Hand-over after the visit to a specialist maker of tote-handling cells. He sells through dealers, who install and mend what he sells.

He needs a floor-mounted palletizing robot arm with a tote gripper, to move Euro totes between a conveyor and stacks in food depots. 1,500 a year.

**The work**
- Rating: 40 kg, gripper included, at 2.55 m from the arm's vertical axis to the wrist centre.
- Totes are 600 × 400 × 230 mm and up to 30 kg full. Each end has a hand hole 110 × 32 mm, 31 mm below the rim.
- Stacks stand all round the arm, 1.7 m from its centre. The lowest tote stands 150 mm above the floor; the top rim is at 1.8 m.
- A quarter turn with a full tote takes at most 1.5 s.
- A full tote must tilt 30° to either side, so that a fixed reader sees its label.
- Totes are set down within ±2 mm.

**Safety and surroundings**
- No tote may fall when power or air fails.
- With the drives off, one person must be able to free each axis from the base.
- The depots are hosed down: IP67 for the arm itself, at 5 to 45 °C.

**What it must fit**
- His control cabinet, which holds the drives: 400 V for motors, 24 V for the rest. Air is at 6 bar.
- His tool face: six M10 on a 100 mm circle, a 63 mm pilot and an 8 mm dowel.
- His plinth, 800 mm square.
- The depots' mezzanine floors: 550 kg at most, with gripper and tote.

**Dealers**
- Any motor must come out while the arm stays bolted down, and every gear room needs an oil change on site.

**Cost**
- Arm and gripper should cost under €18,000 to make, cabinet excluded.

**Design reasoning**

## What a full tote asks of the arm

The gripper comes to about 9 kg, so a full tote makes 39 kg. The tote hangs low: its middle is 373 mm from the wrist centre and its foot 488 mm. Turned on its side, it asks 30 × 9.81 × 0.373 + 9 × 9.81 × 0.2 = 127 N·m of the wrist. A 30° tilt asks half of that.

The lengths are 175 mm out to the shoulder, 1,095 mm for the lower arm, and 1,270 mm along and 175 mm up to the wrist. Stretched, that is 175 + 1,095 + 1,282 = 2,552 mm.

## Choices that shape the arm

| Choice | Rejected option | Why it loses |
|---|---|---|
| Six joints in series | Four-axis linkage that keeps the tote level | It can't tilt a label to the reader |
| No balancer on axis 2 | Spring or gas balancer | By estimate the motor holds the stretched arm without it, with 4% to spare |
| Motors 5 and 6 in the elbow | Both at the wrist | Two motors of 3.8 kg at 1.27 m add 95 N·m to axis 3; the shafts they save give back about 30. Axis 3 has no margin |
| Straight bevel gears, milled | Ground hypoid pairs | The cost aim rules out special gear cutting; whether ±2 mm allows the play is open |

## Six joints against their loads

For axis 2 at full stretch I estimate 99 kg at 0.5 m, 71 kg at 1.15 m and 57 kg at 2.03 m. With 40 kg at 2.38 m that makes about 3,360 N·m. The inertia about axis 1 is about 800 kg·m². A quarter turn in 1.5 s needs 2.8 rad/s², so 2,240 N·m for a moment.

| Axis | Needed, N·m | Available, rated / peak | Gearing |
|---|---|---|---|
| 1 | 2,240, briefly | 1,670 / 4,280 | 140:1, reducer rated 2,000 |
| 2 | 3,360; 3,490 with the tote held out ahead | 3,630 / 7,990 | 171:1, reducer rated 3,700 |
| 3 | 1,060 with the tote hanging; an estimated 1,250 at worst | 1,300 / 3,120 | 153:1, reducer rated 1,250 |
| 4 | 64 at 30° tilt; 93 in a quarter turn at full reach | 160 / 400 | 72:1, spur gears |
| 5 | 127, tote on its side; 146 briefly in a quarter turn at full reach | 160 / 400 | 59:1 |
| 6 | 5 in a quarter turn | 90 / 180 | 60:1 |

Available torque is motor torque × ratio × 0.85; for axis 2, 25 × 171 × 0.85 = 3,630. The controller holds the wrist to the limits shown. Axes 1 to 3 use bought cycloidal reducers, whose own bearings carry the arm. Axes 4 to 6 share one motor type, which serves the cost aim.

## Two shafts inside the forearm

A tube of 30 mm bends the wrist, and a 20 mm shaft inside it turns the flange. At 400 N·m the tube carries 80 N·m; its weakest section, 25 over 22 mm, sees 65 MPa. At 180 N·m the inner shaft carries 34 N·m, which gives 79 MPa at its 13 mm necks.

The aluminium forearm outgrows the steel tube by 850 × 10⁻⁵ × 40 = 0.34 mm over 40 K. So the tube's front bearing locates it, and the rear one slides with 1 mm of room.

The forearm runs in two taper roller bearings, 90 × 125. At the front one its section is 90 over 64 mm, and the static stress about 14 MPa. Farther out the wall thins to 8 mm.

## What is cast, cut and bought

At 1,500 a year sand casting suits the large housings: cored shapes come from patterns, without the tooling cost of die casting. It asks for about 1.5° of draft, and for 3 mm of stock or more on most machined faces.

| Pieces | Material | Process |
|---|---|---|
| Base, frame, lower arm, tilt housing | ductile iron | sand cast, machined |
| Elbow housing, gear case, forearm, wrist fork, rear covers of base and elbow | aluminium A356 | sand cast, machined |
| Motor plate | aluminium 6061-T6 | milled plate |
| Gears and pinions | 16MnCr5 | turned, hobbed or milled, case-hardened |
| Drive shafts, trunnions, tool flange | 42CrMo4 | turned, most with ground seats |
| Shims, spacers, pinion carriers | steel C45 | turned, ground |
| Panel plates, brackets | S235, S355 | laser, brake |
| Gripper deck, riser | aluminium 5052, steel S235 | laser; sawn box section |
| Cable sleeve | acetal | turned |
| Grommets, button strip | NBR | moulded |

Iron gives the one-sided lower arm its stiffness with 7 mm walls. Everything beyond axis 3 hangs on the tightest reducer, so its large castings are aluminium; the small tilt housing is iron, to keep its bearing seats tight.

Motors, reducers, rolling bearings, seals, dampers, connectors, air parts and linear guides are bought.

## Holding the tote

Two jaws slide outward into the hand holes. Springs push them out and air draws them in, so lost air leaves the tote held. The jaws hang on four ball guides: in a 1 g lift each carries 30 × 9.81 × 2 / 4 = 147 N, and the cylinder rods take none of it. A sensor at each jaw reports that it is in. The deck is 590 × 390 mm, inside the tote's outline.

## Cables, water and oil

The harness and air hose rise through a sleeve in the hollow reducer of axis 1. About a metre of slack in the base takes up that axis. Five clamps, the first inside the base, lead them along the outside of the lower arm to the elbow. No motor cable goes further; only the tool line follows the forearm, to a swivel on the flange.

O-rings, gaskets and sealant close the joints. Shaft seals keep the oils of gear case and wrist out of the space between the two drive shafts.

## Ends of travel and freeing an axis

A leaning stop pin lets axis 1 reach 180° both ways. At full speed it meets ½ × 800 × 3.05² = 3,700 J; what pin and lug can take must be worked out before release. Axes 2 and 3 land on polyurethane dampers, 2° past their range.

Every motor has a holding brake. Six buttons on the base panel each lift one brake on 24 V from the cabinet. In a power cut that feed alone would leave a pinned person stuck, so a 24 V battery of 1.2 Ah, with its charger and a diode, is to come in the box with each arm; these aren't in the model yet. The dealer wires it into the buttons' own feed at the cabinet, and the diode between the cabinet's supply and that feed, so that the battery can't drain into the rest of the cabinet. The largest brake draws 0.9 A, so the battery can hold it off for over half an hour.

## Building and mending

Reducer 1, frame and motor 1 go on the base; then reducer 2, motor 2 and lower arm; then the elbow with reducer 3, and motor 3. The forearm is built into the gear case on the bench, and the wrist comes as one unit. Wrist motors, harness and covers follow, and the gripper comes last.

Motor 1 lifts out upward and motor 2 to the left. Motor 3 leaves through a 175 mm opening under the side cover, and the wrist motors to the rear. The arm must be propped first, as its brakes are in the motors. Plugs serve each gear room. Those of axes 1 and 2 have none at their lowest point and are emptied by pump; the wrist has a single plug, on top, which axis 4 rolls downward to drain it.

## Check against the brief

| Target | Verdict |
|---|---|
| 2.55 m | Met: 2,552 mm |
| 40 kg | To be tested: the reducer of axis 3 has no margin, and motor 2 only 4%. First the parts must be weighed and both sums redone; a shortfall asks for a larger reducer or motor |
| Stacks | Met: 100 mm above the top place axis 5 stands at 113° of 120° |
| All round | Met: ±180° |
| Quarter turn, 1.5 s | To be tested: about 1.1 s at peak torque, which the maker of reducer 1, rated 2,000 N·m, must allow |
| 30° tilt | Torque met: 64 of 160 N·m. How the tote sits on its jaws then is to be tested |
| ±2 mm | To be tested: gear play alone gives 0.8 mm about axis 5 and 1.1 mm about axis 4 at the tote's foot, and 0.9 mm about axis 6 at its corners, where the free spline of the inner shaft adds 0.6 mm. The reducers' play and the arm's sag have to be added |
| Tote held | Air failure: met by the springs. Power failure: to be tested, as the brakes must hold and the valve must vent. No brake torque is set yet; motor 2 needs over 3,490 / 171 = 20 N·m |
| Freeing an axis | Met while the cabinet gives 24 V: one button each. For a power cut it stays open until the battery is added |
| IP67 | To be tested; valve box and gripper are not IP67 and need shielding from the hose. IP67 doesn't cover jets, so a jet test belongs with it |
| 5 to 45 °C | To be tested; the shafts have room to grow. Motors are usually rated at 40 °C, so their torque at 45 °C must be got from the maker |
| Cabinet, air | Met: 400 V motors, 24 V brakes and valve, 6 bar |
| Tool face | Met: six M10 on 100 mm, 63 mm pilot, 8 mm dowel |
| 800 mm plinth | Met: 705 mm long |
| 550 kg | Estimated at 465 kg with an empty tote and 493 kg with a full one; to be weighed |
| Motors, oil | Motors: met. Oil: to be tested, as axes 1 and 2 don't drain by themselves and the wrist has no vent |
| €18,000 | Not costed; served by sand castings, milled bevels and one wrist motor type |

Trade-offs, some still open:
- The wrist has more play than ground gears would give, and its flanks reach an estimated 1,750 MPa at peak torque. Case-hardened flanks endure about 1,500, so their life must be worked out; if it is too short, the teeth must widen or the torque limit drop.
- Milling the slender bevel pinions is slow.
- The tool line's slack limits how far axis 4 may roll. How far is still to be worked out: the label needs 30° each way, and draining the wrist 180°, unless the line comes off first.
- The jaw tips stand 4 mm past the tote's ends, so stacks need a gap there; the buyer has yet to be asked for it.

One need is missed, and must be met before release:
- At full speed, with the tote held out ahead, the stretched arm holds ½ × 650 × 3.05² = 3,000 J about axis 2 and ½ × 150 × 3.05² = 700 J about axis 3, and a damper takes about 900 J and 550 J there. If the controller fails to brake first, the arm breaks through its stop: the dampers of both axes must grow to take all of this, plus what the spinning rotor, weight and motor torque add, which may cost some of each axis's range. Their size, the strength of the lugs and noses that they land between, and the range that is left have to be worked out; the model that follows doesn't have these dampers yet.

design.py (build123d, millimetres) builds the pieces and their assembly, and ends with product, the parts list, where each made piece names the folder of its shop programs. Part 1 of 5:

FILE: design.py
"""Six-axis handling robot, 40 kg at 2.55 m, with a tote gripper."""
import math
from collections import namedtuple
from functools import cache

from build123d import *


# ---------------------------------------------------------------- how sizes are written
# A machined feature is cut from `side` into the face at `level`, at `spots` on the other two axes.
# `above` is the stock over that face, `inner` a cored hole that is there already, `outline` the corners (u, v, radius) of a flat or pocket,
# `fine` the pitch of a fine thread.
Cut = namedtuple("Cut", "kind side level spots d depth above inner outline fine", defaults=(0, 0, 0, 0, None, 0))
Spur = namedtuple("Spur", "module teeth shift play angle", defaults=(20,))  # play: what each tooth is thinned by
Groove = namedtuple("Groove", "d floor start end")
Bevel = namedtuple("Bevel", "module teeth mate addendum dedendum shift angle", defaults=(20,))
Motor = namedtuple("Motor", "square length spigot circle screw flange shaft shaft_length key")
Reducer = namedtuple("Reducer", "flange_d flange body_d spigot_d spigot carrier_d height pilot_d")
Ring = namedtuple("Ring", "bore outside width")
DiamondPin = namedtuple("DiamondPin", "d head land shank_d shank")
Strip = namedtuple("Strip", "thickness radius width path holes")  # radius: inside the bends; path: the middle of the sheet; holes: (leg, along it, across, d)
CENTRE = [(0, 0)]


def polar(radius, angle, about=(0, 0)):
    return about[0] + radius * math.cos(math.radians(angle)), about[1] + radius * math.sin(math.radians(angle))


def radial(angle, corners, about=(0, 0)):
    """Corners that are given along a radius and anticlockwise from it."""
    return [(*polar(aside, angle + 90, polar(out, angle, about)), *radius) for out, aside, *radius in corners]


def circle_of(count, diameter, start=0, about=(0, 0)):
    return [polar(diameter / 2, start + 360 * k / count, about) for k in range(count)]


def grid(wide, high, about=(0, 0)):
    return [(about[0] + u * wide / 2, about[1] + v * high / 2) for u, v in ((-1, -1), (1, -1), (1, 1), (-1, 1))]


def oblong(wide, high, radius, about=(0, 0)):
    return [(*corner, radius) for corner in grid(wide, high, about)]


def inset(corners, by):
    """The corners of an anticlockwise outline, moved inward."""
    result = []
    for before, corner, after in zip(corners[-1:] + corners, corners, corners[1:] + corners[:1]):
        a, b = ((Vector(*q[:2]) - Vector(*p[:2])).normalized() for p, q in ((before, corner), (corner, after)))
        shift = Vector(0, 0, 1).cross(a + b) * (by / (1 + a.dot(b)))
        result.append((corner[0] + shift.X, corner[1] + shift.Y, *[max(r - by, 3) for r in corner[2:]]))
    return result


def stepped(start, outside, inside=()):
    """Half section (radius, place) of a turned piece. Steps are (diameter, to), cones (diameter, diameter, to)."""
    def line(steps):
        points, at = [], start
        for *sizes, to in steps:
            points += [(sizes[0] / 2, at), (sizes[-1] / 2, to)]
            at = to
        return points
    points = line(outside) + line(inside or [(0, outside[-1][-1])])[::-1]
    return [p for p, before in zip(points, points[-1:] + points) if p != before]


def tip_d(gear):
    return gear.module * (gear.teeth + 2 + 2 * gear.shift)


def centres(a, b):
    return a.module * (a.teeth + b.teeth) / 2


def cones(gear):
    """Root, pitch and tip angle of a bevel gear, in radians."""
    pitch, length = math.atan2(gear.teeth, gear.mate), gear.module * math.hypot(gear.teeth, gear.mate) / 2
    return (pitch - math.atan(gear.module * (gear.dedendum - gear.shift) / length), pitch,
            pitch + math.atan(gear.module * (gear.addendum + gear.shift) / length))


# ---------------------------------------------------------------- axes
SHOULDER = (175, 495)  # axis 2, out from axis 1 and above the floor
ARM_LENGTH = 1095
ELBOW_OFFSET = 175
FOREARM_LENGTH = 1270
FLANGE_FACE = 135
POSE = {1: 0, 2: 35, 3: -9, 4: 0, 5: 64, 6: -12}
RANGE = {1: (-180, 180), 2: (-90, 150), 3: (-180, 75), 4: (-400, 400), 5: (-125, 120), 6: (-400, 400)}
SPEED = {1: 175, 2: 175, 3: 175, 4: 250, 5: 250, 6: 360}

# ---------------------------------------------------------------- shop practice
DRAFT = 1.5
STOCK = 3  # on cast faces that are machined
LEAD = 0.5  # lead-in chamfer
SLIP = 0.04  # off a spigot
UNIT_SLIP = 0.07  # off the spigot of a motor or reducer, h7 in H7
SEAT = 0.012  # on a bearing journal, k5
PRESS = 0.04
HEX_PLAY = 0.06  # off the flats of a hexagon drive, which is bedded in retaining compound and clamped by its end screw
SHIM = 2  # ground to suit at assembly
# DIN 6321 C. It stands opposite a round dowel and only stops the joint from turning, so the distance of their holes may stray
DIAMOND_PIN = DiamondPin(8, 10, 1.6, 6, 9)
# Backlash of each mesh, half off each gear. Spur gears have room for their growth and warp in hardening and for the fits of their seats;
# motors are slid, and bevels shimmed, to the tightest tooth. The flanks stay as hardened, as the shop can neither grind nor lap teeth
SWING_PLAY, ROLL_PLAY, WRIST_PLAY, MOTOR_PLAY, BEVEL_PLAY = 0.25, 0.2, 0.16, 0.12, 0.03
DRILL_POINT, MARK_POINT, CENTRE_HOLE = 140, 118, 2.5
PITCH = {3: 0.5, 4: 0.7, 5: 0.8, 6: 1, 8: 1.25, 10: 1.5, 12: 1.75, 16: 1.5, 20: 1.5}
CLEAR = {3: 3.4, 4: 4.5, 5: 5.5, 6: 6.6, 8: 9, 10: 11, 12: 13.5}
CAP_HEAD = {3: (5.5, 2.5), 4: (7, 3), 5: (8.5, 4), 6: (10, 5), 8: (13, 6), 10: (16, 8), 12: (18, 10)}  # ISO 4762: across, key
BUTTON_HEAD = {4: (7.6, 2.2, 2.5), 5: (9.5, 2.75, 3), 6: (10.5, 3.3, 4)}  # ISO 7380: across, high, key
NUT = {5: (8, 4.7), 6: (10, 5.2)}  # ISO 4032: across flats, high
CORD, GROOVE_WIDE, GROOVE_DEEP = 2, 2.8, 1.55  # O-rings and their grooves
GASKET, LIMITER = 2, Ring(6.4, 12, 1.6)  # a gasket is squeezed down to the washers that lie in it
GROMMET_SQUEEZE, GROMMET_LIP = 0.6, 2.5
# The gear case, motor plate and trunnions seat metal on metal, with anaerobic flange sealant round each hole
# Cap screws are class 12.9. All screws go in with threadlocker, which also seals the threads that pass through a wall


def gland_groove(bore, level):
    """In a shaft, for an O-ring that seals in `bore`."""
    return Groove(bore, bore - 2 * GROOVE_DEEP, level - GROOVE_WIDE / 2, level + GROOVE_WIDE / 2)


def housed(bearing):
    """The bore that holds an outer ring tight: P7 for the large bearings, which are set by shims, and N7 for the others."""
    return bearing.outside - (0.05 if bearing.outside >= 100 else 0.02)


# ---------------------------------------------------------------- motors, reducers, bearings and gears
MOTOR_1 = Motor(142, 243, 120, 165, 10, 16, 28, 47, 8)
MOTOR_2 = MOTOR_1._replace(length=280)
MOTOR_3 = Motor(130, 215, 110, 145, 8, 14, 24, 47, 8)
WRIST_MOTOR = Motor(80, 175, 60, 90, 6, 8, 26, 16, 0)
MOTOR_SLIDE = 0.4  # round the spigots of motors 1, 4, 5 and 6, which are slid to set their mesh before they are tightened
MOTOR_CAP = 22  # the end cover, behind its seam
MOTOR_SPIGOT, KEY_PROUD, KEYWAY_DEEP, KEY_PLAY = 4, 3, {6: 2.8, 8: 3.3}, 0.02  # keys to DIN 6885
REDUCER_1 = Reducer(356, 20, 300, 280, 16, 264, 52, 216)
REDUCER_2 = Reducer(324, 26, 276, 260, 24, 248, 80, 160)
REDUCER_3 = Reducer(228, 20, 196, 180, 27, 182, 85, 120)
REDUCTION = {1: 56, 2: 171, 3: 153}
# With the forearm level, axis 3 drains at the lowest point of its gear room; the front port vents it, and is filled to its brim with the forearm raised
OIL_PORTS = [Cut("tap", side, sign * (REDUCER_3.flange_d / 2 - 2), [(-11, 11)], 10, 10, fine=1) for side, sign in (("-Y", -1), ("+X", 1))]
INPUT_D, HOLLOW_D, HOLLOW_INPUT_D = 44, 72, 90
FOREARM_BEARING, FOREARM_SEAL = Ring(90, 125, 23), Ring(110, 130, 12)
TILT_BEARING, TILT_SEAL = Ring(85, 110, 13), Ring(90, 105, 10)
FLANGE_BEARING, FLANGE_SEAL = Ring(40, 72, 37), Ring(60, 75, 8)
SHAFT_BEARING, TUBE_BEARING, THRUST_BEARING = Ring(25, 47, 12), Ring(40, 52, 7), Ring(35, 52, 4)
TUBE_SEAL, SHAFT_SEAL = Ring(36, 47, 7), Ring(20, 32, 7)
IDLER_BEARING, PINION_BEARING, CROSS_BEARING = Ring(15, 42, 13), Ring(20, 42, 15), Ring(35, 55, 14)  # at peak torque 3.4, 11 and 10 kN; static ratings 5.4, 27 and 37
CUP = {FOREARM_BEARING: 19, PINION_BEARING: 12, CROSS_BEARING: 11.5}  # the outer rings of taper roller bearings are narrower than their cones
PINION_1, CENTRE_GEAR = (Spur(2.5, teeth, 0, SWING_PLAY / 2) for teeth in (32, 80))
MOTOR_PINION = Spur(1.25, 12, 0.4, MOTOR_PLAY / 2)
IDLER_WHEEL, BEND_WHEEL, TURN_WHEEL = (Spur(1.25, teeth, -0.4, MOTOR_PLAY / 2) for teeth in (108, 142, 136))
IDLER_PINION, ROLL_WHEEL = Spur(2, 12, 0.4, ROLL_PLAY / 2), Spur(2, 96, -0.4, ROLL_PLAY / 2)
WRIST_GEAR = Spur(2, 31, 0, WRIST_PLAY / 2)
# Splines slide together by hand, in hardened hubs too, and are bedded in retaining compound; the inner shaft's front one stays free, so that the wrist draws off
OUTER_SPLINE, INNER_SPLINE, HUB_SPLINE = Spur(1, 28, 0, 0.1, 25), Spur(1, 16, 0, 0.07, 25), Spur(1, 24, 0, 0.1, 25)
BEVEL_PINION, CROWN = Bevel(3, 10, 50, 0.85, 1.1, 0.4, 25), Bevel(3, 50, 10, 0.95, 1, -0.4, 25)
CROSS_BEVEL, FLANGE_BEVEL = Bevel(4, 15, 16, 0.85, 1.15, 0), Bevel(4, 16, 15, 0.85, 1.15, 0)  # at 90 N m, 1170 MPa on the flanks and 290 at the roots

# ---------------------------------------------------------------- base
BASE_PARTING, BASE_RIM, BASE_TOP, BASE_REAR, FOOT_TOP = 15, 18, 120, -280, 38
BASE_DRUM = stepped(BASE_PARTING, [(380, 376, 88), (376, 370, 90), (370, 369, 110), (369, 362, BASE_TOP + STOCK)])
BASE_ROOM = stepped(-25, [(340, 344, BASE_PARTING), (344, 338, 78), (338, 274, 90), (274, 270, 160)])
BASE_BOX, BASE_BOX_TOP = [(-284, -172, 5), (-105, -172, 5), (-105, 172, 5), (-284, 172, 5)], 190
BASE_BOX_SLOPE = [(-200, 195), (-128, 108), (-90, 100), (-90, 195)]
BASE_EAVES = [(-200, 0), (200, 0), (200, 158), (140, 200), (-140, 200), (-200, 158)]
BASE_EQUIPMENT = grid(42, 290, (-236, 0))
BASE_BOX_SWEEP = stepped(100, [(358, 400, 195)])
BASE_BAY, BASE_TUNNEL = oblong(292, 142, 14, (0, 103)), oblong(284, 56, 12, (0, 57))
BAY_FRONT = -212
BAY_ROOF = [(BAY_FRONT, 70), (-122, 70), (-122, 94), (-135, 100), (-196, 172), (BAY_FRONT, 172)]
FEET = (0, 120, 240)
FOOT_PLAN = [(160, -66), (258, -57, 14), (283, -28, 14), (283, 28, 14), (258, 57, 14), (160, 66)]
FOOT_SOLE = [(208, -54, 8), (256, -54, 14), (280, -27, 14), (280, 27, 14), (256, 54, 14), (208, 54, 8)]
FOOT_SIDE = [(150, 0), (290, 0), (290, 44), (262, 44, 20), (196, 116, 20), (150, 116)]
FOOT_POCKET = oblong(130, 88, 14, (257, 0))
FLOOR_BOLTS = [polar(254, foot + turn) for foot in FEET for turn in (-5, 5)]  # for M16
STOP_X, STOP_PIVOT, STOP_D, STOP_SWING = 202, 85, 30, 15
STOP_BOSS = oblong(62, 100, 5, (STOP_X, 0))
STOP_PIN = stepped(-18, [(STOP_D, 137)])
STOP_DOWEL, STOP_EYE = (12, 50), 12.1  # ISO 8735: it is drawn by its thread when a bent stop pin is changed
BOTTOM_SCREWS, BOTTOM_O_RING = circle_of(8, 366, 22.5), 352
BASE_CUTS = {
    "soles": Cut("spot", "-Z", 0, [polar(244, foot) for foot in FEET], 136, above=6),
    "rim": Cut("spot", "-Z", BASE_RIM, CENTRE, 386, above=STOCK, inner=340),
    "O-ring groove": Cut("groove", "-Z", BASE_RIM, CENTRE, 3, GROOVE_DEEP, inner=BOTTOM_O_RING - 3),
    "bottom plate screws": Cut("tap", "-Z", BASE_RIM, BOTTOM_SCREWS, 5, 9),
    "floor bolts": Cut("drill", "-Z", 0, FLOOR_BOLTS, 18, 44),
    "guide bushings": Cut("bore", "-Z", 0, [FLOOR_BOLTS[2], FLOOR_BOLTS[5]], 25, 20),
    "reducer face": Cut("spot", "+Z", BASE_TOP, CENTRE, 364, above=STOCK, inner=270),
    "reducer seat": Cut("bore", "+Z", BASE_TOP, CENTRE, REDUCER_1.spigot_d, 34, inner=270),
    "reducer screws": Cut("tap", "+Z", BASE_TOP, circle_of(18, 326, 10), 12, 24),
    "bolt seats": Cut("spot", "+Z", FOOT_TOP, FLOOR_BOLTS, 32, above=STOCK),
    "stop pin slot": Cut("pocket", "+Z", BASE_TOP + STOCK, CENTRE, depth=63, outline=oblong(STOP_D + 0.6, 51.4, 9, (STOP_X, 0))),
    "stop pin pivot": Cut("ream", "+X", 232, [(0, STOP_PIVOT)], STOP_DOWEL[0], 56),
    "equipment holes": Cut("tap", "+Z", BASE_BOX_TOP, BASE_EQUIPMENT, 8, 11),
}
GUIDE_BUSHING = stepped(0, [(25 + PRESS, 20)], [(17, 20)])
BOTTOM_PLATE_D, BOTTOM_PLATE = 382, 5

# ---------------------------------------------------------------- base cover and its panel
PANEL_FACE, PANEL, PANEL_INSIDE, BOARD_SEAT = -372, -370, -362, -354  # as cast, the seats that are milled in it, and behind it
COVER_TOP, COVER_ROOM = 188, oblong(322, 150, 6, (0, 106))
COVER_OUTLINE = [(-168, 24, 8), (168, 24, 8), (168, 178, 8), (154, COVER_TOP, 8), (-154, COVER_TOP, 8), (-168, 178, 8)]
VISOR_TIP, VISOR_D, VISOR_NOTCH, PANEL_NOTCH = -422, 1600, 20, (40, (0, 11))
VISOR = stepped(0, [(VISOR_D, 177), (VISOR_D, VISOR_D - 48, 192)])
UNDER_VISOR = [(-440, 0), (PANEL_FACE, 0), (PANEL_FACE, 172, 2), (-440, 174)]
SOCKET_BOSS, SOCKET_EAR = PANEL_FACE - 6, 12  # the power socket and the customer plate stand on bosses, with an ear for each screw
SOCKET_WELL, WELL_FLOOR = [(-117, 44, 11), (-85, 44, 11), (-66, 65, 11), (-66, 111, 11), (-144, 111, 11), (-144, 73, 11)], PANEL_FACE + 6
COVER_SCREWS = grid(316, 120, (0, 104))
POWER_AT, BLANK_AT, SMALL_BLANK_AT, BUTTONS_AT = (-5, 72), (100, 72), (88, 145), (-75, 142)
SIGNAL_AT, AIR_AT, CUSTOMER_AT, EARTH_AT = (-124, 90), (-82, 94), (-100, 58), (-68, 44)
POWER_FLANGE, BLANK, SMALL_BLANK, BUTTON_PLATE = (104, 60, 10), (88, 58, 10), (110, 34, 10), (138, 38, 18)
BLANK_WINDOW, SMALL_BLANK_WINDOW, BUTTON_STRIP = (52, 30, 6), (64, 18, 6), (112, 21, 9)
BLANK_O_RING, SMALL_BLANK_O_RING, BUTTON_BED = (59, 37, 9.5), (71, 25, 9.5), (112.6, 21.6, 9)
POWER_WINDOW, POWER_O_RING, POWER_INSERT = (78, 34, 6), (85, 41, 9.5), 20
POWER_SCREWS, BLANK_SCREWS, SMALL_BLANK_SCREWS = grid(64, 50), grid(60, 46), [(-47, 0), (47, 0)]
BUTTONS = [(18 * k - 45, 0) for k in range(6)]
BUTTON_SCREWS = [(u, v) for u in (-48, 0, 48) for v in (-14.5, 14.5)]
BUTTON, BUTTON_HOLE, BUTTON_WEB = stepped(-8.8, [(8, 9, 0), (11, GASKET), (11, 10, 7)]), 15, 0.9
PLATE, STRIP, BOARD = 2, 3, 1.6
EARTH_RING = 1  # inside, two nuts on the earth screw clamp the ring of the earth wire
MEASURING_AT, MEASURING_BOARD, MEASURING_HOLES = (92, 100), (100, 110), grid(88, 58)
BRAKE_BOARD, BRAKE_HOLES = (124, 52), grid(54, 40)
BATTERY_AT, BATTERY, BATTERY_HOLES = (14, 138), (34, 40, 20), [(0, -26), (0, 26)]
# The harness is clamped to a bracket on the cover, so that the cover draws out on the slack of axis 1 and no socket takes the pull
BRACKET_PAD, BRACKET_SEAT, COVER_BRACKET_THICK, BASE_CLAMP_X = (28, 78), 37, 5, -212
SEALING_WASHER = Ring(6.7, 11, 1)  # under the screws that pass through the cover's floor
COVER_BRACKET, COVER_BRACKET_SCREWS = oblong(108, BRACKET_PAD[1], 3, (BASE_CLAMP_X - 42, 0)), circle_of(2, 54, 90, (BASE_REAR - 14, 0))


def moved(spots, to):
    return [(u + to[0], v + to[1]) for u, v in spots]


BOARD_POSTS = moved(MEASURING_HOLES, MEASURING_AT) + moved(BRAKE_HOLES, BUTTONS_AT) + moved(BATTERY_HOLES, BATTERY_AT)
BASE_CUTS |= {
    "rear face": Cut("face", "-X", BASE_REAR + LIMITER.width, CENTRE, above=8, outline=oblong(350, 180, 0, (0, 103))),
    "cover screws": Cut("tap", "-X", BASE_REAR + LIMITER.width, COVER_SCREWS, 6, 14),
}
BASE_COVER_CUTS = {
    "joint face": Cut("face", "+X", BASE_REAR, CENTRE, above=STOCK, outline=oblong(340, 168, 0, (0, 106))),
    "screw holes": Cut("drill", "+X", BASE_REAR, COVER_SCREWS, CLEAR[6], 52),
    "post tops": Cut("spot", "+X", BOARD_SEAT, BOARD_POSTS, 16, above=2),
    "post threads": Cut("tap", "+X", BOARD_SEAT, BOARD_POSTS, 3, 8),
    "socket bosses": Cut("pocket", "-X", SOCKET_BOSS, CENTRE, above=2, outline=oblong(224, 74, 11, (44, POWER_AT[1]))),
    "socket well": Cut("pocket", "-X", WELL_FLOOR, CENTRE, above=WELL_FLOOR - PANEL_FACE, outline=SOCKET_WELL),
    "fieldbus plate seat": Cut("pocket", "-X", PANEL, [SMALL_BLANK_AT], above=2, outline=inset(oblong(*SMALL_BLANK), -0.5)),
    "button plate seat": Cut("pocket", "-X", PANEL, [BUTTONS_AT], above=2, outline=inset(oblong(*BUTTON_PLATE), -0.5)),
    "earth seat": Cut("spot", "-X", PANEL, [EARTH_AT], 14, above=2),
    "counterbores": Cut("spot", "-X", BASE_REAR - 49, COVER_SCREWS, 11, above=43),
    "power window": Cut("pocket", "-X", SOCKET_BOSS, CENTRE, depth=17, outline=oblong(*POWER_WINDOW, POWER_AT)),
    "power O-ring groove": Cut("groove", "-X", SOCKET_BOSS, [POWER_AT], 3, GROOVE_DEEP, outline=oblong(*POWER_O_RING)),
    "customer window": Cut("pocket", "-X", SOCKET_BOSS, CENTRE, depth=17, outline=oblong(*BLANK_WINDOW, BLANK_AT)),
    "fieldbus window": Cut("pocket", "-X", PANEL, CENTRE, depth=9, outline=oblong(*SMALL_BLANK_WINDOW, SMALL_BLANK_AT)),
    "customer O-ring groove": Cut("groove", "-X", SOCKET_BOSS, [BLANK_AT], 3, GROOVE_DEEP, outline=oblong(*BLANK_O_RING)),
    "fieldbus O-ring groove": Cut("groove", "-X", PANEL, [SMALL_BLANK_AT], 3, GROOVE_DEEP, outline=oblong(*SMALL_BLANK_O_RING)),
    "button bed": Cut("pocket", "-X", PANEL, [BUTTONS_AT], depth=LIMITER.width, outline=oblong(*BUTTON_BED)),
    "button holes": Cut("drill", "-X", PANEL, moved(BUTTONS, BUTTONS_AT), BUTTON_HOLE, 10),
    "boss screws": Cut("tap", "-X", SOCKET_BOSS, moved(POWER_SCREWS, POWER_AT) + moved(BLANK_SCREWS, BLANK_AT), 4, 10),
    "plate screws": Cut("tap", "-X", PANEL, moved(SMALL_BLANK_SCREWS, SMALL_BLANK_AT) + moved(BUTTON_SCREWS, BUTTONS_AT), 4, 10),
    "spare threads": Cut("tap", "-X", PANEL_FACE, [(52, 112), (-60, 112)], 3, 5),
    "signal socket": Cut("tap", "-X", WELL_FLOOR, [SIGNAL_AT], 20, 12),
    "air and customer sockets": Cut("tap", "-X", WELL_FLOOR, [AIR_AT, CUSTOMER_AT], 16, 12),
    "earth": Cut("tap", "-X", PANEL, [EARTH_AT], 6, 11),
    "bracket seat": Cut("pocket", "+X", BASE_REAR, CENTRE, depth=BRACKET_PAD[0] + 2, outline=oblong(BRACKET_PAD[1] + 24, 24, 11, (0, BRACKET_SEAT + 12))),
    "bracket screw seats": Cut("spot", "-Z", BRACKET_SEAT - 10, COVER_BRACKET_SCREWS, 13, above=3),
    "bracket screw holes": Cut("drill", "-Z", BRACKET_SEAT - 10, COVER_BRACKET_SCREWS, CLEAR[6], 11),
}

# ---------------------------------------------------------------- harness clamps
CONDUIT_D, HOSE_D, HOSE_OFFSET = 32, 10, 23
TRUNK_D, BRANCH_D = 28, 20.5  # the harness as clamps and grommets squeeze it, before and after motors 1 and 2
CLAMP_WIDE, CLAMP_LONG, CLAMP_HALF, CLAMP_SCREWS = 78, 24, 20, 66
CLAMP_SPOTS = circle_of(2, CLAMP_SCREWS, 90)
BASE_LINER, FRAME_LINER = Ring(TRUNK_D, CONDUIT_D, CLAMP_LONG), Ring(BRANCH_D, CONDUIT_D, CLAMP_LONG)  # where the harness has no conduit
BASE_CLAMP_SCREWS = moved(CLAMP_SPOTS, (BASE_CLAMP_X, 0))
# The branches to the motors and the hose in the elbow are tied to hexagon posts, at each fork and near each plug
POST_FLATS, POST_STUD, FRAME_POST, ELBOW_POST = 13, (8, 10), 150, 220
TABLE_POSTS, TABLE_POST_SEAT, DISC_POST, DISC_POST_SEAT = [(10, 118), (-92, 88)], 281, (36, 495), 16
ELBOW_POSTS = [(177, 118), (63, 78), (184, 158), (148, 246)]
SADDLE, SADDLE_FOOT = (58, 14, 10), 5  # halfway up the lower arm: long, wide, high
FRAME_CLAMP_ANGLE, FRAME_PAD, FRAME_PAD_Y = 50, (26, 244), -152
FRAME_BRACKET = Strip(5, 7.5, CLAMP_WIDE, [(-14, 2.5), (20, 2.5), (20, 81.5), (56, 81.5)],
                      [(0, 12, -22, CLEAR[8]), (0, 12, 22, CLEAR[8]), (2, 22, -CLAMP_SCREWS / 2, 5), (2, 22, CLAMP_SCREWS / 2, 5)])
ELBOW_PAD, ELBOW_PAD_X = (170, -24), 118
ELBOW_BRACKET = Strip(5, 7.5, CLAMP_WIDE, [(-14, 2.5), (20, 2.5), (20, 86.5), (212, 86.5)],
                      [(0, 12, -22, CLEAR[8]), (0, 12, 22, CLEAR[8]), (2, 178, -CLAMP_SCREWS / 2, CLEAR[5]), (2, 178, CLAMP_SCREWS / 2, CLEAR[5])])

# ---------------------------------------------------------------- frame
FRAME_FOOT, MOTOR_1_SEAT, GEAR_1_LEVEL, GEAR_1_WIDE = BASE_TOP + REDUCER_1.height, 305, 245, 22
MOTOR_1_AT = (-centres(PINION_1, CENTRE_GEAR), 0)
REDUCER_2_SEAT, MOTOR_2_SEAT = -38, 35
TURNTABLE = stepped(160, [(296, 262), (296, 280, 277), (280, 236, 292)])
TURNTABLE_DRAFT = [(-160, 170), (0, 166), (160, 170), (160, 285), (0, 290), (-160, 285)]
MOTOR_1_BOSS = [(-216, 226, 14), (-70, 226), (-70, 310), (-216, 310)]
UPRIGHT = [(-56, 270), (135, 215, 20), (232, 258, 60), (322, 380), (175, 560), (30, 612), (-56, 480, 120)]
SHOULDER_DISC = stepped(-41, [(358, 368, -36), (368, 370, 0), (370, 369, 10), (369, 353, 18)])
NECK = [(222, 20, 135, -60, 60), (256, -25, 205, -96, 98), (292, -34, 248, -98, 104), (330, -34, 274, -72, 84),
        (370, -34, 294, -50, 54), (410, -34, 300, -36, 28), (450, -34, 300, -26, 10)]  # z, x from, x to, y from, y to
NECK_ROOM = [(244, 60, 150, -56, 58), (268, 66, 200, -76, 78), (294, 70, 232, -74, 80), (330, 72, 256, -54, 64), (372, 76, 262, -34, 34)]
LIFTING_EYE, EYE_HOLE = [(-8, 540), (90, 600), (90, 664), (-2, 664, 26)], [(14, 606, 6), (52, 646, 6), (14, 646, 10)]
CABLE_ARCH = [(-38, 291, 8), (54, 291, 8), (22, 398, 24), (-38, 388, 24)]
STOP_LUG = [(-214, 198, 5), (-186, 198, 5), (-170, 232), (-214, 232)]
GEAR_ROOM = stepped(120, [(210, 272), (64, 300)])
PINION_ROOM = stepped(239, [(96, 280), (112, 385)])
# Two wedge lugs on the inside of the lower arm carry a damper for each end of axes 2 and 3. Just beyond the range it lands end-on
# and flat on a radial face, with metal behind it both ways. It holds the drive's peak torque at about 20 of its 32 of stroke, and takes
# about 900 J (axis 2) or 550 J (axis 3) in all; the controller brakes a faster arm before it gets there
Stop = namedtuple("Stop", "centre radius y d faces")  # faces: the angles of the two dampers' free ends, from +x toward +z
STOPS = {2: Stop((0, 0), 200, -88.5, 63, (64, 107)), 3: Stop((0, ARM_LENGTH), 155, -153, 50, (246, 297))}
DAMPER_HIGH, DAMPER_FLOOR, DAMPER_THREAD, OVERRUN = 50, 8, Cut("tap", "+Z", 0, CENTRE, 10, 15), 2
LUG_TIP = {axis: stop.y + stop.d / 2 for axis, stop in STOPS.items()}
FRAME_STOPS = STOPS[2].faces[0] - RANGE[2][1] - OVERRUN, STOPS[2].faces[1] - RANGE[2][0] + OVERRUN
HOUSING_STOP, CASE_STOP = STOPS[3].faces[0] + RANGE[3][0] - OVERRUN, STOPS[3].faces[1] + RANGE[3][1] + OVERRUN
STOP_NOSE = [(156, 0, 4), (236, 0, 4), (228, 42, 8), (140, 60, 8)]  # out from axis 2, back from the face
DAMPER_WAY, DAMPER_WAY_Y = radial(FRAME_STOPS[0], [(120, -5), (260, -5), (260, 130), (120, 130)], SHOULDER), LUG_TIP[2] + 5  # a flat on the neck
ARM_FACE_2 = REDUCER_2_SEAT - REDUCER_2.height
FRAME_PLUG, FRAME_PLUG_Y, FRAME_PLUGS_2 = (86, 220), -134, [polar(112, angle, SHOULDER) for angle in (90, 0)]
FRAME_FILLER, FRAME_FILLER_Y = (40, 256), 134  # sets the oil level in the teeth of the centre gear
SUMP_AT, SUMP_WAY, SUMP_LEVEL, SUMP_O_RING = (FRAME_PLUG[0], -FRAME_PLUG[0]), 6, 112, 9  # the oil plug draws from the floor of reducer 1, by a pump
FRAME_CUTS = {
    "foot": Cut("spot", "-Z", FRAME_FOOT, CENTRE, 304, above=6, inner=206),
    "pilot": Cut("bore", "-Z", FRAME_FOOT, CENTRE, REDUCER_1.pilot_d, 7, inner=208),
    "carrier screws": Cut("tap", "-Z", FRAME_FOOT, circle_of(16, 240, 11.25), 10, 26),
    "sleeve bore": Cut("bore", "-Z", 272, CENTRE, HOLLOW_D, 22, inner=62),
    "motor 1 face": Cut("pocket", "+Z", MOTOR_1_SEAT, CENTRE, above=5, outline=oblong(152, 156, 6, (-144, 0))),
    "motor 1 seat": Cut("bore", "+Z", MOTOR_1_SEAT, [MOTOR_1_AT], MOTOR_1.spigot + MOTOR_SLIDE, 6, above=5, inner=110),
    "motor 1 screws": Cut("tap", "+Z", MOTOR_1_SEAT, circle_of(4, MOTOR_1.circle, 45, MOTOR_1_AT), 10, 22),
    "upright post seats": Cut("spot", "+Z", TABLE_POST_SEAT, TABLE_POSTS, 18, above=9),
    "upright posts": Cut("tap", "+Z", TABLE_POST_SEAT, TABLE_POSTS, POST_STUD[0], POST_STUD[1] + 2),
    "reducer cradle": Cut("spot", "-Y", REDUCER_2_SEAT - STOCK, [SHOULDER], 328, above=82, inner=320),
    "reducer face": Cut("spot", "-Y", REDUCER_2_SEAT, [SHOULDER], 328, above=STOCK, inner=250),
    "reducer seat": Cut("bore", "-Y", REDUCER_2_SEAT, [SHOULDER], REDUCER_2.spigot_d, 26, inner=250),
    "reducer screws": Cut("tap", "-Y", REDUCER_2_SEAT, circle_of(20, 300, 9, SHOULDER), 10, 22),
    "bracket pad": Cut("spot", "-Y", FRAME_PAD_Y, [FRAME_PAD], 84, above=STOCK),
    "bracket screws": Cut("tap", "-Y", FRAME_PAD_Y, circle_of(2, 44, FRAME_CLAMP_ANGLE + 90, polar(-2, FRAME_CLAMP_ANGLE, FRAME_PAD)), 8, 16),
    "oil plug seat": Cut("spot", "-Y", FRAME_PLUG_Y, [FRAME_PLUG], 36, above=STOCK),
    "oil plug": Cut("tap", "-Y", FRAME_PLUG_Y, [FRAME_PLUG], 16, 16),
    "oil way": Cut("drill", "-Y", FRAME_PLUG_Y, [FRAME_PLUG], 10, SUMP_AT[1] - FRAME_PLUG_Y + 4),
    "suction way": Cut("drill", "-Z", FRAME_FOOT, [SUMP_AT], SUMP_WAY, FRAME_PLUG[1] - FRAME_FOOT),
    "motor 2 face": Cut("pocket", "+Y", MOTOR_2_SEAT, [SHOULDER], above=STOCK, outline=oblong(160, 160, 20)),
    "motor 2 seat": Cut("bore", "+Y", MOTOR_2_SEAT, [SHOULDER], MOTOR_2.spigot, 6, inner=110),
    "motor 2 screws": Cut("tap", "+Y", MOTOR_2_SEAT, circle_of(4, MOTOR_2.circle, 45, SHOULDER), 10, 22),
    "level post seat": Cut("spot", "+Y", DISC_POST_SEAT, [DISC_POST], 18, above=2),
    "level post": Cut("tap", "+Y", DISC_POST_SEAT, [DISC_POST], POST_STUD[0], POST_STUD[1] + 2),
    "filler seat": Cut("spot", "+Y", FRAME_FILLER_Y, [FRAME_FILLER], 26, above=12),
    "filler": Cut("tap", "+Y", FRAME_FILLER_Y, [FRAME_FILLER], 16, 16),
    "filler way": Cut("drill", "+Y", FRAME_FILLER_Y, [FRAME_FILLER], 10, 44),
    "oil plug seats": Cut("spot", "+Y", 15, FRAME_PLUGS_2, 28, above=STOCK),
    "oil plugs": Cut("tap", "+Y", 15, FRAME_PLUGS_2, 16, 27),
}
SLEEVE_FOOT, SLEEVE_TOP, SLEEVE_SCREWS = BASE_TOP - REDUCER_1.spigot, 304, circle_of(3, 90)
# The harness branches inside the cable sleeve. Each branch leaves it in a round jacket of its own, potted solid where the grommet closes on it
SLEEVE_NECK_D, SLEEVE_NECK, SLEEVE_WAYS = 58, 8, [(5.5, BRANCH_D), (22.5, 9.5), (-17, BRANCH_D)]  # for the arm, the hose and motors 1 and 2: x, diameter
SLEEVE_GROOVES, SLEEVE_O_RING = (109, 281), 70.5
CABLE_SLEEVE = stepped(SLEEVE_FOOT - 5, [(104, SLEEVE_FOOT), (HOLLOW_D - 0.3, SLEEVE_TOP)],
                       [(72, 63, SLEEVE_FOOT - 0.5), (63, SLEEVE_TOP - SLEEVE_NECK), (SLEEVE_NECK_D, SLEEVE_TOP)])
SLEEVE_HOLES = Cut("drill", "-Z", SLEEVE_FOOT - 5, SLEEVE_SCREWS, CLEAR[5], 8)
CENTRE_GEAR_PILOT, CENTRE_GEAR_SCREWS, CENTRE_GEAR_WEB = 86, circle_of(6, 104), 10
CENTRE_GEAR_BLANK = stepped(0, [(tip_d(CENTRE_GEAR), GEAR_1_WIDE)], [(CENTRE_GEAR_PILOT, CENTRE_GEAR_WEB), (170, GEAR_1_WIDE)])
PINION_1_BLANK = stepped(0, [(tip_d(PINION_1), GEAR_1_WIDE), (46, 52)], [(38, 12), (MOTOR_1.shaft, 52)])

# ---------------------------------------------------------------- lower arm: origin on axis 2
REDUCER_3_SEAT = -95
ARM_FACE_3 = REDUCER_3_SEAT - REDUCER_3.height
ELBOW = (0, ARM_LENGTH)
ARM_ROWS = [(-100, 135, -216, -121), (30, 133, -238, -121), (160, 130, -243, -121), (320, 126, -247, -124), (480, 121, -254, -138),
            (640, 117, -261, -158), (800, 112, -267, -176), (940, 108, -270, -183), (1060, 105, -269, -183), (1170, 103, -254, -183)]  # z, half width, outer y, inner y
ARM_WALL, HUB_WALL, ARM_CHAMFER, ARM_BACK_CHAMFER = 7, 25, (46, 30), (18, 14)
ARM_SHANK = [(-150, 40), (0, 34), (150, 40), (150, ARM_LENGTH - 50), (0, ARM_LENGTH - 44), (-150, ARM_LENGTH - 50)]
ARM_HUBS = [(0, 280, ARM_FACE_2, -170, 178), (ARM_LENGTH, 216, ARM_FACE_3, -220, 132)]  # z, diameter, joint face, ledge, dome
ARM_WINDOWS = [(100, 70, 31), (ARM_LENGTH - 62, 56, 35)]  # z, half width, half height
ARM_RIB = [(215, -243.5), (240, -248), (430, -254.5), (450, -251.5)]  # z, y
LEDGE_2 = [polar(112, 270 + 20 * k) for k in range(-5, 6)]
WINDOW_2 = [polar(112, 90 + 20 * k) for k in (-1, 0, 1)]
LEDGE_3 = [polar(82, 90 + 22.5 * k, ELBOW) for k in range(-5, 6)]
WINDOW_3 = [polar(82, 270 + 22.5 * k, ELBOW) for k in (-1, 0, 1)]
ARM_CLAMPS = [((0, 160), -246, 90), ((10, 950), -273, 55)]  # place, face, direction of the harness
ARM_LUG_AT = {2: (18, 205), 3: (5, ARM_LENGTH - 161)}
ARM_PAD, ARM_PAD_AT, ARM_PAD_X = (54, 62, 12), (-172, 325), 126
PAD_BUSH, PAD_BUSH_HOLE = stepped(0, [(10, 4.5), (16, 6)]), Cut("drill", "+Z", 6, CENTRE, CLEAR[6], 9)
EQUIPMENT_HOLES = {"lower": (-241, circle_of(2, 110, 0, (0, 215))), "middle": (-251.5, circle_of(2, 110, 0, (0, 510)))}  # seat, places
SADDLE_AT, SADDLE_SEAT, SADDLE_SCREWS = (0, 475), -252.5, circle_of(2, 44)
SHOULDER_PLUG, ELBOW_PLUG = (0, -48), (0, ARM_LENGTH + 15)
ARM_CUTS = {
    "shoulder face": Cut("spot", "+Y", ARM_FACE_2, CENTRE, 286, above=6),
    "shoulder pilot": Cut("bore", "+Y", ARM_FACE_2, CENTRE, REDUCER_2.pilot_d, 7),
    "elbow face": Cut("spot", "+Y", ARM_FACE_3, [ELBOW], 222, above=6),
    "elbow pilot": Cut("bore", "+Y", ARM_FACE_3, [ELBOW], REDUCER_3.pilot_d, 7),
    "shoulder holes": Cut("drill", "+Y", ARM_FACE_2, LEDGE_2 + WINDOW_2, CLEAR[12], 54),
    "elbow holes": Cut("drill", "+Y", ARM_FACE_3, LEDGE_3 + WINDOW_3, CLEAR[10], 42),
    "shoulder lug tip": Cut("spot", "+Y", LUG_TIP[2], [ARM_LUG_AT[2]], 108, above=6),
    "shoulder ledge seats": Cut("spot", "-Y", ARM_FACE_2 - 42, LEDGE_2, 20, above=12),
    "shoulder window seats": Cut("spot", "-Y", ARM_FACE_2 - 22, WINDOW_2, 22, above=4),
    "elbow ledge seats": Cut("spot", "-Y", ARM_FACE_3 - 32, LEDGE_3, 18, above=10),
    "elbow window seats": Cut("spot", "-Y", ARM_FACE_3 - 22, WINDOW_3, 18, above=4),
    "shoulder oil plug": Cut("tap", "+Y", ARM_FACE_2 - 7, [SHOULDER_PLUG], 16, HUB_WALL - 4),
    "elbow oil plug": Cut("tap", "+Y", ARM_FACE_3 - 7, [ELBOW_PLUG], 16, HUB_WALL - 4),
    "way to the shoulder plug": Cut("drill", "-Y", -236, [SHOULDER_PLUG], 18, 30),
    "way to the elbow plug": Cut("drill", "-Y", -268, [ELBOW_PLUG], 18, 22),
    "saddle seats": Cut("spot", "-Y", SADDLE_SEAT, moved(SADDLE_SCREWS, SADDLE_AT), SADDLE[1] + 2, above=2),
    "saddle screws": Cut("tap", "-Y", SADDLE_SEAT, moved(SADDLE_SCREWS, SADDLE_AT), 5, 9),
    "pad screw": Cut("tap", "+X", ARM_PAD_X, [ARM_PAD_AT], 6, 10),
}
for which, (spot, face, way) in zip(("lower", "upper"), ARM_CLAMPS):
    ARM_CUTS[f"{which} clamp seat"] = Cut("spot", "-Y", face, [spot], 118, above=5)
    ARM_CUTS[f"{which} clamp screws"] = Cut("tap", "-Y", face, circle_of(2, CLAMP_SCREWS, way + 90, spot), 5, 14)
for which, (face, spots) in EQUIPMENT_HOLES.items():
    ARM_CUTS[f"{which} equipment seats"] = Cut("spot", "-Y", face, spots, 22, above=STOCK)
    ARM_CUTS[f"{which} equipment holes"] = Cut("tap", "-Y", face, spots, 8, 14)

# ---------------------------------------------------------------- elbow housing, motor plate and gear case: origin on axis 3
ROLL = (0, ELBOW_OFFSET)
ELBOW_PARTING, ELBOW_RIGHT, ELBOW_LEFT, ELBOW_TOP, ELBOW_REAR = 40, -120, 205, 332, -140
PLATE_REAR, PLATE_FRONT, CASE_FLOOR, NOSE = 103, 125, 222, 335
ELBOW_JOINT = ELBOW_REAR + LIMITER.width
ELBOW_SIDE = [(ELBOW_JOINT - 2 * STOCK, 338), (ELBOW_JOINT - 2 * STOCK, 45, 60), (-96, -123, 70), (82, -123, 50), (125, -72, 30), (125, 14, 6), (110, 30), (110, 338)]
ELBOW_ROOM = [(-132.5, 325, 6), (-132.5, 43, 50), (-87, -112, 60), (77, -112, 44), (113, -68, 24), (113, 6, 6), (96, 20, 6), (93, 325, 12)]
ELBOW_FRONT = [(-65, 20, 30), (175, 20, 30), (ELBOW_LEFT, 50, 30), (ELBOW_LEFT, 290, 30), (163, ELBOW_TOP, 30), (-78, ELBOW_TOP, 30),
               (ELBOW_RIGHT, 290, 30), (ELBOW_RIGHT, 85, 30)]
ELBOW_EAVES = [(-130, -140), (215, -140), (215, 280), (150, 345), (-65, 345), (-130, 280)]
ELBOW_MOUTH = [(-55, 66, 12), (193, 66, 12), (193, 284, 20), (155, 322, 20), (-70, 322, 20), (-108, 284, 20), (-108, 130, 20)]
ELBOW_BACK = [(ELBOW_RIGHT, 52, 24), (ELBOW_LEFT, 52, 24)] + ELBOW_FRONT[3:7]
ELBOW_STEP = [(-160, -140), (140, -140), (140, 45), (0, 10), (-160, 10)]
ELBOW_LUG = radial(HOUSING_STOP, [(126, 0, 3), (112, -57, 6), (194, -17, 6), (186, 0, 3)])  # stops axis 3 backward
EQUIPMENT_PAD, TOP_SEAM, TOP_SEAM_AT = oblong(164, 106, 10, (3, 228)), 53, (-30, 42)
CASE_SCREWS = [(-103, 112), (-103, 238), (-55, 314), (135, 314), (188, 262), (188, 95), (150, 42), (-40, 42)]
CASE_DOWELS = [(-102, 276), (10, 34)]
BACK_SCREWS = [(-106, 140), (-106, 270), (40, 319), (191, 270), (191, 100), (40, 63)]
BOX_SCREWS = grid(160, 110, (-15, 0))
SIDE_EQUIPMENT, EQUIPMENT_BOSS_D, SIDE_BOSS_END = [(-62, 190), (-62, 268), (67, 268)], 18, ELBOW_RIGHT + 16  # bosses inside keep these holes blind
SIDE_COVER_D, SIDE_COVER_SCREWS, SIDE_O_RING = 212, circle_of(6, 196), 182
MOTOR_3_WAY = 175  # under the side cover, milled so that the corners of the motor's flange pass
WINDOW, WINDOW_AT, WINDOW_X = (112, 58, 22), (82, -28), 119
WINDOW_WAYS, WINDOW_SLANT = [(24, BRANCH_D), (-10, 9.5)], 45  # ways for harness and hose: y, diameter
ELBOW_CUTS = {
    "reducer face": Cut("spot", "-Y", REDUCER_3_SEAT, CENTRE, 234, above=STOCK, inner=170),
    "reducer seat": Cut("bore", "-Y", REDUCER_3_SEAT, CENTRE, REDUCER_3.spigot_d, 27, inner=170),
    "reducer screws": Cut("tap", "-Y", REDUCER_3_SEAT, circle_of(16, 212, 5), 8, 18),
    "side equipment holes": Cut("tap", "-Y", ELBOW_RIGHT - 4, SIDE_EQUIPMENT, 8, 12),
    "side cover seat": Cut("spot", "+Y", ELBOW_LEFT, CENTRE, SIDE_COVER_D + 8, above=STOCK, inner=170),
    "way for motor 3": Cut("spot", "+Y", ELBOW_LEFT - 10, CENTRE, MOTOR_3_WAY, above=10 + STOCK, inner=MOTOR_3_WAY - 2 * STOCK),
    "side O-ring groove": Cut("groove", "+Y", ELBOW_LEFT, CENTRE, 3, GROOVE_DEEP, inner=SIDE_O_RING - 3),
    "side cover screws": Cut("tap", "+Y", ELBOW_LEFT, SIDE_COVER_SCREWS, 5, 14),
    "front face": Cut("pocket", "+X", PLATE_REAR, CENTRE, above=8, outline=oblong(352, 334, 11, (42, 185))),
    "front step": Cut("pocket", "+X", PLATE_REAR + 8, CENTRE, above=14, outline=oblong(352, 24, 11, (42, 30))),
    "case screws": Cut("tap", "+X", PLATE_REAR, CASE_SCREWS, 10, 22),
    "dowel": Cut("ream", "+X", PLATE_REAR, CASE_DOWELS[1:], 8, 11),
    "diamond pin": Cut("ream", "+X", PLATE_REAR, CASE_DOWELS[:1], DIAMOND_PIN.shank_d, DIAMOND_PIN.shank + 1),
    "bracket pad": Cut("pocket", "+X", ELBOW_PAD_X, CENTRE, above=6, outline=oblong(70, 100, 11, (180, -24))),
    "bracket screws": Cut("tap", "+X", ELBOW_PAD_X, moved([(2, -22), (2, 22)], ELBOW_PAD), 8, 15),
    "harness window": Cut("pocket", "+X", 126, CENTRE, depth=34, outline=oblong(*WINDOW, WINDOW_AT)),
    "rear face": Cut("face", "-X", ELBOW_JOINT, CENTRE, above=8, outline=oblong(336, 330, 0, (42, 175))),
    "cover screws": Cut("tap", "-X", ELBOW_JOINT, BACK_SCREWS, 6, 12),
    "top": Cut("face", "+Z", ELBOW_TOP, CENTRE, above=6, outline=oblong(262, 250, 0, (-18, 42))),
    "top seam": Cut("pocket", "+Z", ELBOW_TOP, CENTRE, depth=1.5, outline=radial(TOP_SEAM, oblong(270, 5, 2.2), TOP_SEAM_AT)),
    "top channel": Cut("pocket", "+Z", ELBOW_TOP, CENTRE, depth=1.5, outline=radial(TOP_SEAM, oblong(30, 90, 6.5, (72, 50)), TOP_SEAM_AT)),
    "equipment holes": Cut("tap", "+Z", ELBOW_TOP, BOX_SCREWS, 8, 16),
}
BACK_CROWN = [(-93, 90, 30), (177, 90, 30), (177, 214, 20), (157, 234, 20), (-73, 234, 20), (-93, 214, 20)]
BACK_EAVES, BACK_X, OUTLET_AT = ELBOW_REAR - 12, -182, (-40, 180)
ELBOW_COVER_CUTS = {
    "joint face": Cut("face", "+X", ELBOW_REAR, CENTRE, above=STOCK, outline=oblong(330, 286, 0, (42, 192))),
    "screw holes": Cut("drill", "+X", ELBOW_REAR, BACK_SCREWS, CLEAR[6], 34),
    "screw seats": Cut("spot", "-X", ELBOW_REAR - 9, BACK_SCREWS, 12, above=30),
    "outlet seat": Cut("spot", "-X", BACK_X + 2, [OUTLET_AT], 40, above=2),
    "outlet": Cut("tap", "-X", BACK_X + 2, [OUTLET_AT], 20, 10),
}
IDLER_AT = polar(centres(IDLER_PINION, ROLL_WHEEL), -42, ROLL)
WRIST_MOTORS = {4: polar(centres(MOTOR_PINION, IDLER_WHEEL), 170, IDLER_AT),
                5: polar(centres(MOTOR_PINION, BEND_WHEEL), 4, ROLL), 6: polar(centres(MOTOR_PINION, TURN_WHEEL), 73, ROLL)}
GEAR_PLANE, GEAR_WIDE = {4: 129, 6: 146, 5: 162.5}, 12

MOTOR_PLATE_CUTS = {  # the bulkhead is a plate of its own, so that short tools reach the motor seats
    "screw holes": Cut("drill", "+X", PLATE_FRONT, CASE_SCREWS, CLEAR[10], 22),
    "dowels": Cut("ream", "+X", PLATE_FRONT, CASE_DOWELS, 8, 22),
    "pinion holes": Cut("bore", "+X", PLATE_FRONT, list(WRIST_MOTORS.values()), 34, 22),
    "shaft bearing": Cut("bore", "+X", PLATE_FRONT, [ROLL], housed(SHAFT_BEARING), SHAFT_BEARING.width),
    "shaft relief": Cut("spot", "+X", PLATE_FRONT - SHAFT_BEARING.width - 2, [ROLL], 41, above=2),
    "idler bearing": Cut("bore", "+X", PLATE_FRONT, [IDLER_AT], housed(IDLER_BEARING), IDLER_BEARING.width),
    "idler relief": Cut("spot", "+X", PLATE_FRONT - IDLER_BEARING.width - 2, [IDLER_AT], 27, above=2),
    "motor seats": Cut("bore", "-X", PLATE_REAR, list(WRIST_MOTORS.values()), WRIST_MOTOR.spigot + MOTOR_SLIDE, 5),
    "motor screws": Cut("tap", "-X", PLATE_REAR, [s for at in WRIST_MOTORS.values() for s in circle_of(4, WRIST_MOTOR.circle, 45, at)], 6, 14),
    "tie posts": Cut("tap", "-X", PLATE_REAR, ELBOW_POSTS, POST_STUD[0], POST_STUD[1] + 2),
}
CASE_SHOULDER, CASE_SEATS, CASE_BROW = 192, 195, 242
CASE_FACE = [(-52, 62, 40), (120, 62, 30), (150, 92, 30), (150, 250, 40), (112, 292, 40), (-52, 292, 50), (-100, 232, 50), (-100, 120, 50)]
CASE_ROOM_END = [(-46, 71, 40), (122, 66, 24), (150, 92, 24), (150, 250, 34), (112, 290, 34), (-48, 284, 44), (-100, 226, 44), (-100, 126, 44)]
NOSE_CONE = stepped(CASE_FLOOR - STOCK, [(216, 214, 250), (214, 200, 262), (200, 164, NOSE + STOCK)])
FRONT_BEARING_X = 298
CASE_LUG = [(ARM_FACE_3 + 2, 26), (-50, 26), (-95, 130), (ARM_FACE_3 + 2, 64, 8)]  # stops axis 3 forward
CASE_PLUGS, CASE_BOSS_D = [(128, 215), (128, 140)], 42
NOSE_DRAIN, NOSE_DRAIN_Z = (266, 0), 56  # on a boss under the nose, between the forearm's bearings
GEAR_CASE_CUTS = {
    "joint face": Cut("face", "-X", PLATE_FRONT, CENTRE, above=STOCK, outline=oblong(396, 316, 0, (9, 176))),
    "screw holes": Cut("drill", "-X", PLATE_FRONT, CASE_SCREWS, CLEAR[10], 118),
    "dowel": Cut("ream", "-X", PLATE_FRONT, CASE_DOWELS[1:], 8, 11),
    "diamond pin": Cut("ream", "-X", PLATE_FRONT, CASE_DOWELS[:1], DIAMOND_PIN.shank_d, DIAMOND_PIN.shank + 1),
    "rear bearing": Cut("bore", "-X", CASE_FLOOR, [ROLL], housed(FOREARM_BEARING), FOREARM_BEARING.width, inner=108),
    "idler bearing": Cut("bore", "-X", CASE_FLOOR, [IDLER_AT], housed(IDLER_BEARING), IDLER_BEARING.width),
    "idler relief": Cut("spot", "-X", CASE_FLOOR + IDLER_BEARING.width + 2, [IDLER_AT], 27, above=2),
    "nose face": Cut("spot", "+X", NOSE, [ROLL], 172, above=STOCK, inner=108),
    "seal seat": Cut("bore", "+X", NOSE, [ROLL], FOREARM_SEAL.outside, FOREARM_SEAL.width, inner=108),
    "front bearing": Cut("bore", "+X", NOSE - FOREARM_SEAL.width, [ROLL], housed(FOREARM_BEARING), NOSE - FOREARM_SEAL.width - FRONT_BEARING_X, inner=108),
    "screw seats": Cut("spot", "+X", CASE_SEATS, CASE_SCREWS, 18, above=48),
    "side scallops": Cut("pocket", "+X", CASE_SEATS, CASE_SCREWS[:2], above=48, outline=oblong(36, 20, 8.5, (-8, 0))),
    "oil plug seats": Cut("spot", "+X", CASE_BROW - 2, CASE_PLUGS, 26, above=2),
    "oil plugs": Cut("tap", "+X", CASE_BROW - 2, CASE_PLUGS, 16, 22),
    "drain plug": Cut("tap", "-Z", NOSE_DRAIN_Z, [NOSE_DRAIN], 16, 15),
    "drain way": Cut("drill", "-Z", NOSE_DRAIN_Z, [NOSE_DRAIN], 10, 66),
}

# ---------------------------------------------------------------- gears in the elbow and shafts in the forearm, by their place along it
HOB_RELIEF = 13
PINION_SHANK, PINION_GRIP, PINION_FLAT, PINION_FOOT = 18, 30, 7.5, PLATE_REAR + WRIST_MOTOR.shaft_length
PINION_FLAT_SPAN = (PINION_FOOT - PINION_GRIP, PINION_FOOT - PINION_GRIP + 8)
PINION_TEETH = {axis: (x - 1, x + GEAR_WIDE + 1) for axis, x in GEAR_PLANE.items()}
PINION_BLANK = {axis: stepped(PINION_FLAT_SPAN[0], [(PINION_SHANK + PRESS / 2, start - 3), (PINION_SHANK + PRESS / 2, tip_d(MOTOR_PINION), start - 1), (tip_d(MOTOR_PINION), end)])
                for axis, (start, end) in PINION_TEETH.items()}
PINION_RELIEF = {axis: Groove(tip_d(MOTOR_PINION), 12.5, max(start - HOB_RELIEF, PINION_FOOT - 3), start) for axis, (start, _) in PINION_TEETH.items()}
ROLL_TEETH, TUBE_END, IDLER_SEAT, IDLER_KEY = (188, 216), 212, 18, (6, 12, 2.9)
IDLER_TEETH = (ROLL_TEETH[0] - 2, ROLL_TEETH[1] + 2)
IDLER_KEYSEAT = Cut("pocket", "+X", IDLER_SEAT / 2, [(0, GEAR_PLANE[4] + 4.5)], depth=3.5, above=1, outline=oblong(*IDLER_KEY))
IDLER_FLOAT = 0.5  # end play at the front journal, a js5 push fit that finds its bearing as the case is closed
IDLER_SHAFT_BLANK = stepped(PLATE_FRONT - IDLER_BEARING.width,
                            [(15 + SEAT, PLATE_FRONT), (IDLER_SEAT + 0.03, GEAR_PLANE[4] + GEAR_WIDE), (20, IDLER_TEETH[0]),
                             (tip_d(IDLER_PINION), IDLER_TEETH[1]), (20, CASE_FLOOR - IDLER_FLOAT), (IDLER_BEARING.bore, CASE_FLOOR + IDLER_BEARING.width)])
IDLER_WHEEL_BLANK = stepped(GEAR_PLANE[4], [(tip_d(IDLER_WHEEL), GEAR_PLANE[4] + GEAR_WIDE)], [(IDLER_SEAT, GEAR_PLANE[4] + GEAR_WIDE)])
ROLL_WEB, ROLL_SCREWS = 198, circle_of(8, 72, 22.5)
ROLL_WHEEL_BLANK = stepped(ROLL_TEETH[0], [(tip_d(ROLL_WHEEL), ROLL_TEETH[1]), (100, CASE_FLOOR - SHIM)], [(160, ROLL_WEB), (TUBE_BEARING.outside + 1, TUBE_END), (90.05, CASE_FLOOR - SHIM)])
FOREARM_SHIM = stepped(CASE_FLOOR - SHIM, [(100, CASE_FLOOR)], [(90.2, CASE_FLOOR)])  # sets the preload of axis 4
Quill = namedtuple("Quill", "spline start end d bore relief_d")
OUTER_SHAFT, INNER_SHAFT = Quill(OUTER_SPLINE, 172.5, 1088, 30, 22, 25), Quill(INNER_SPLINE, 116.5, 1143.5, SHAFT_SEAL.bore, 0, 13)
SPLINE_LONG, SPLINE_CONE = 14, 2.5  # the cone finds a hub that is out of sight
# Bend wheel and bend gear each run in a tube seal and carry a shaft seal, whose lip runs on a hard, ground track of the inner shaft.
# So the oils of gear case and wrist both end short of the outer shaft and its splines
HUB_BORE, TRACK_LEAD, TRACK_D, TRACK_CONE, TRACK_LONG = 30.4, 33, SHAFT_SEAL.bore - 0.1, 3.5, 30
COLLAR_D, COLLAR_LONG = THRUST_BEARING.bore - 0.1, 5.5  # on turn wheel and turn gear, it centres a thrust bearing and both its washers
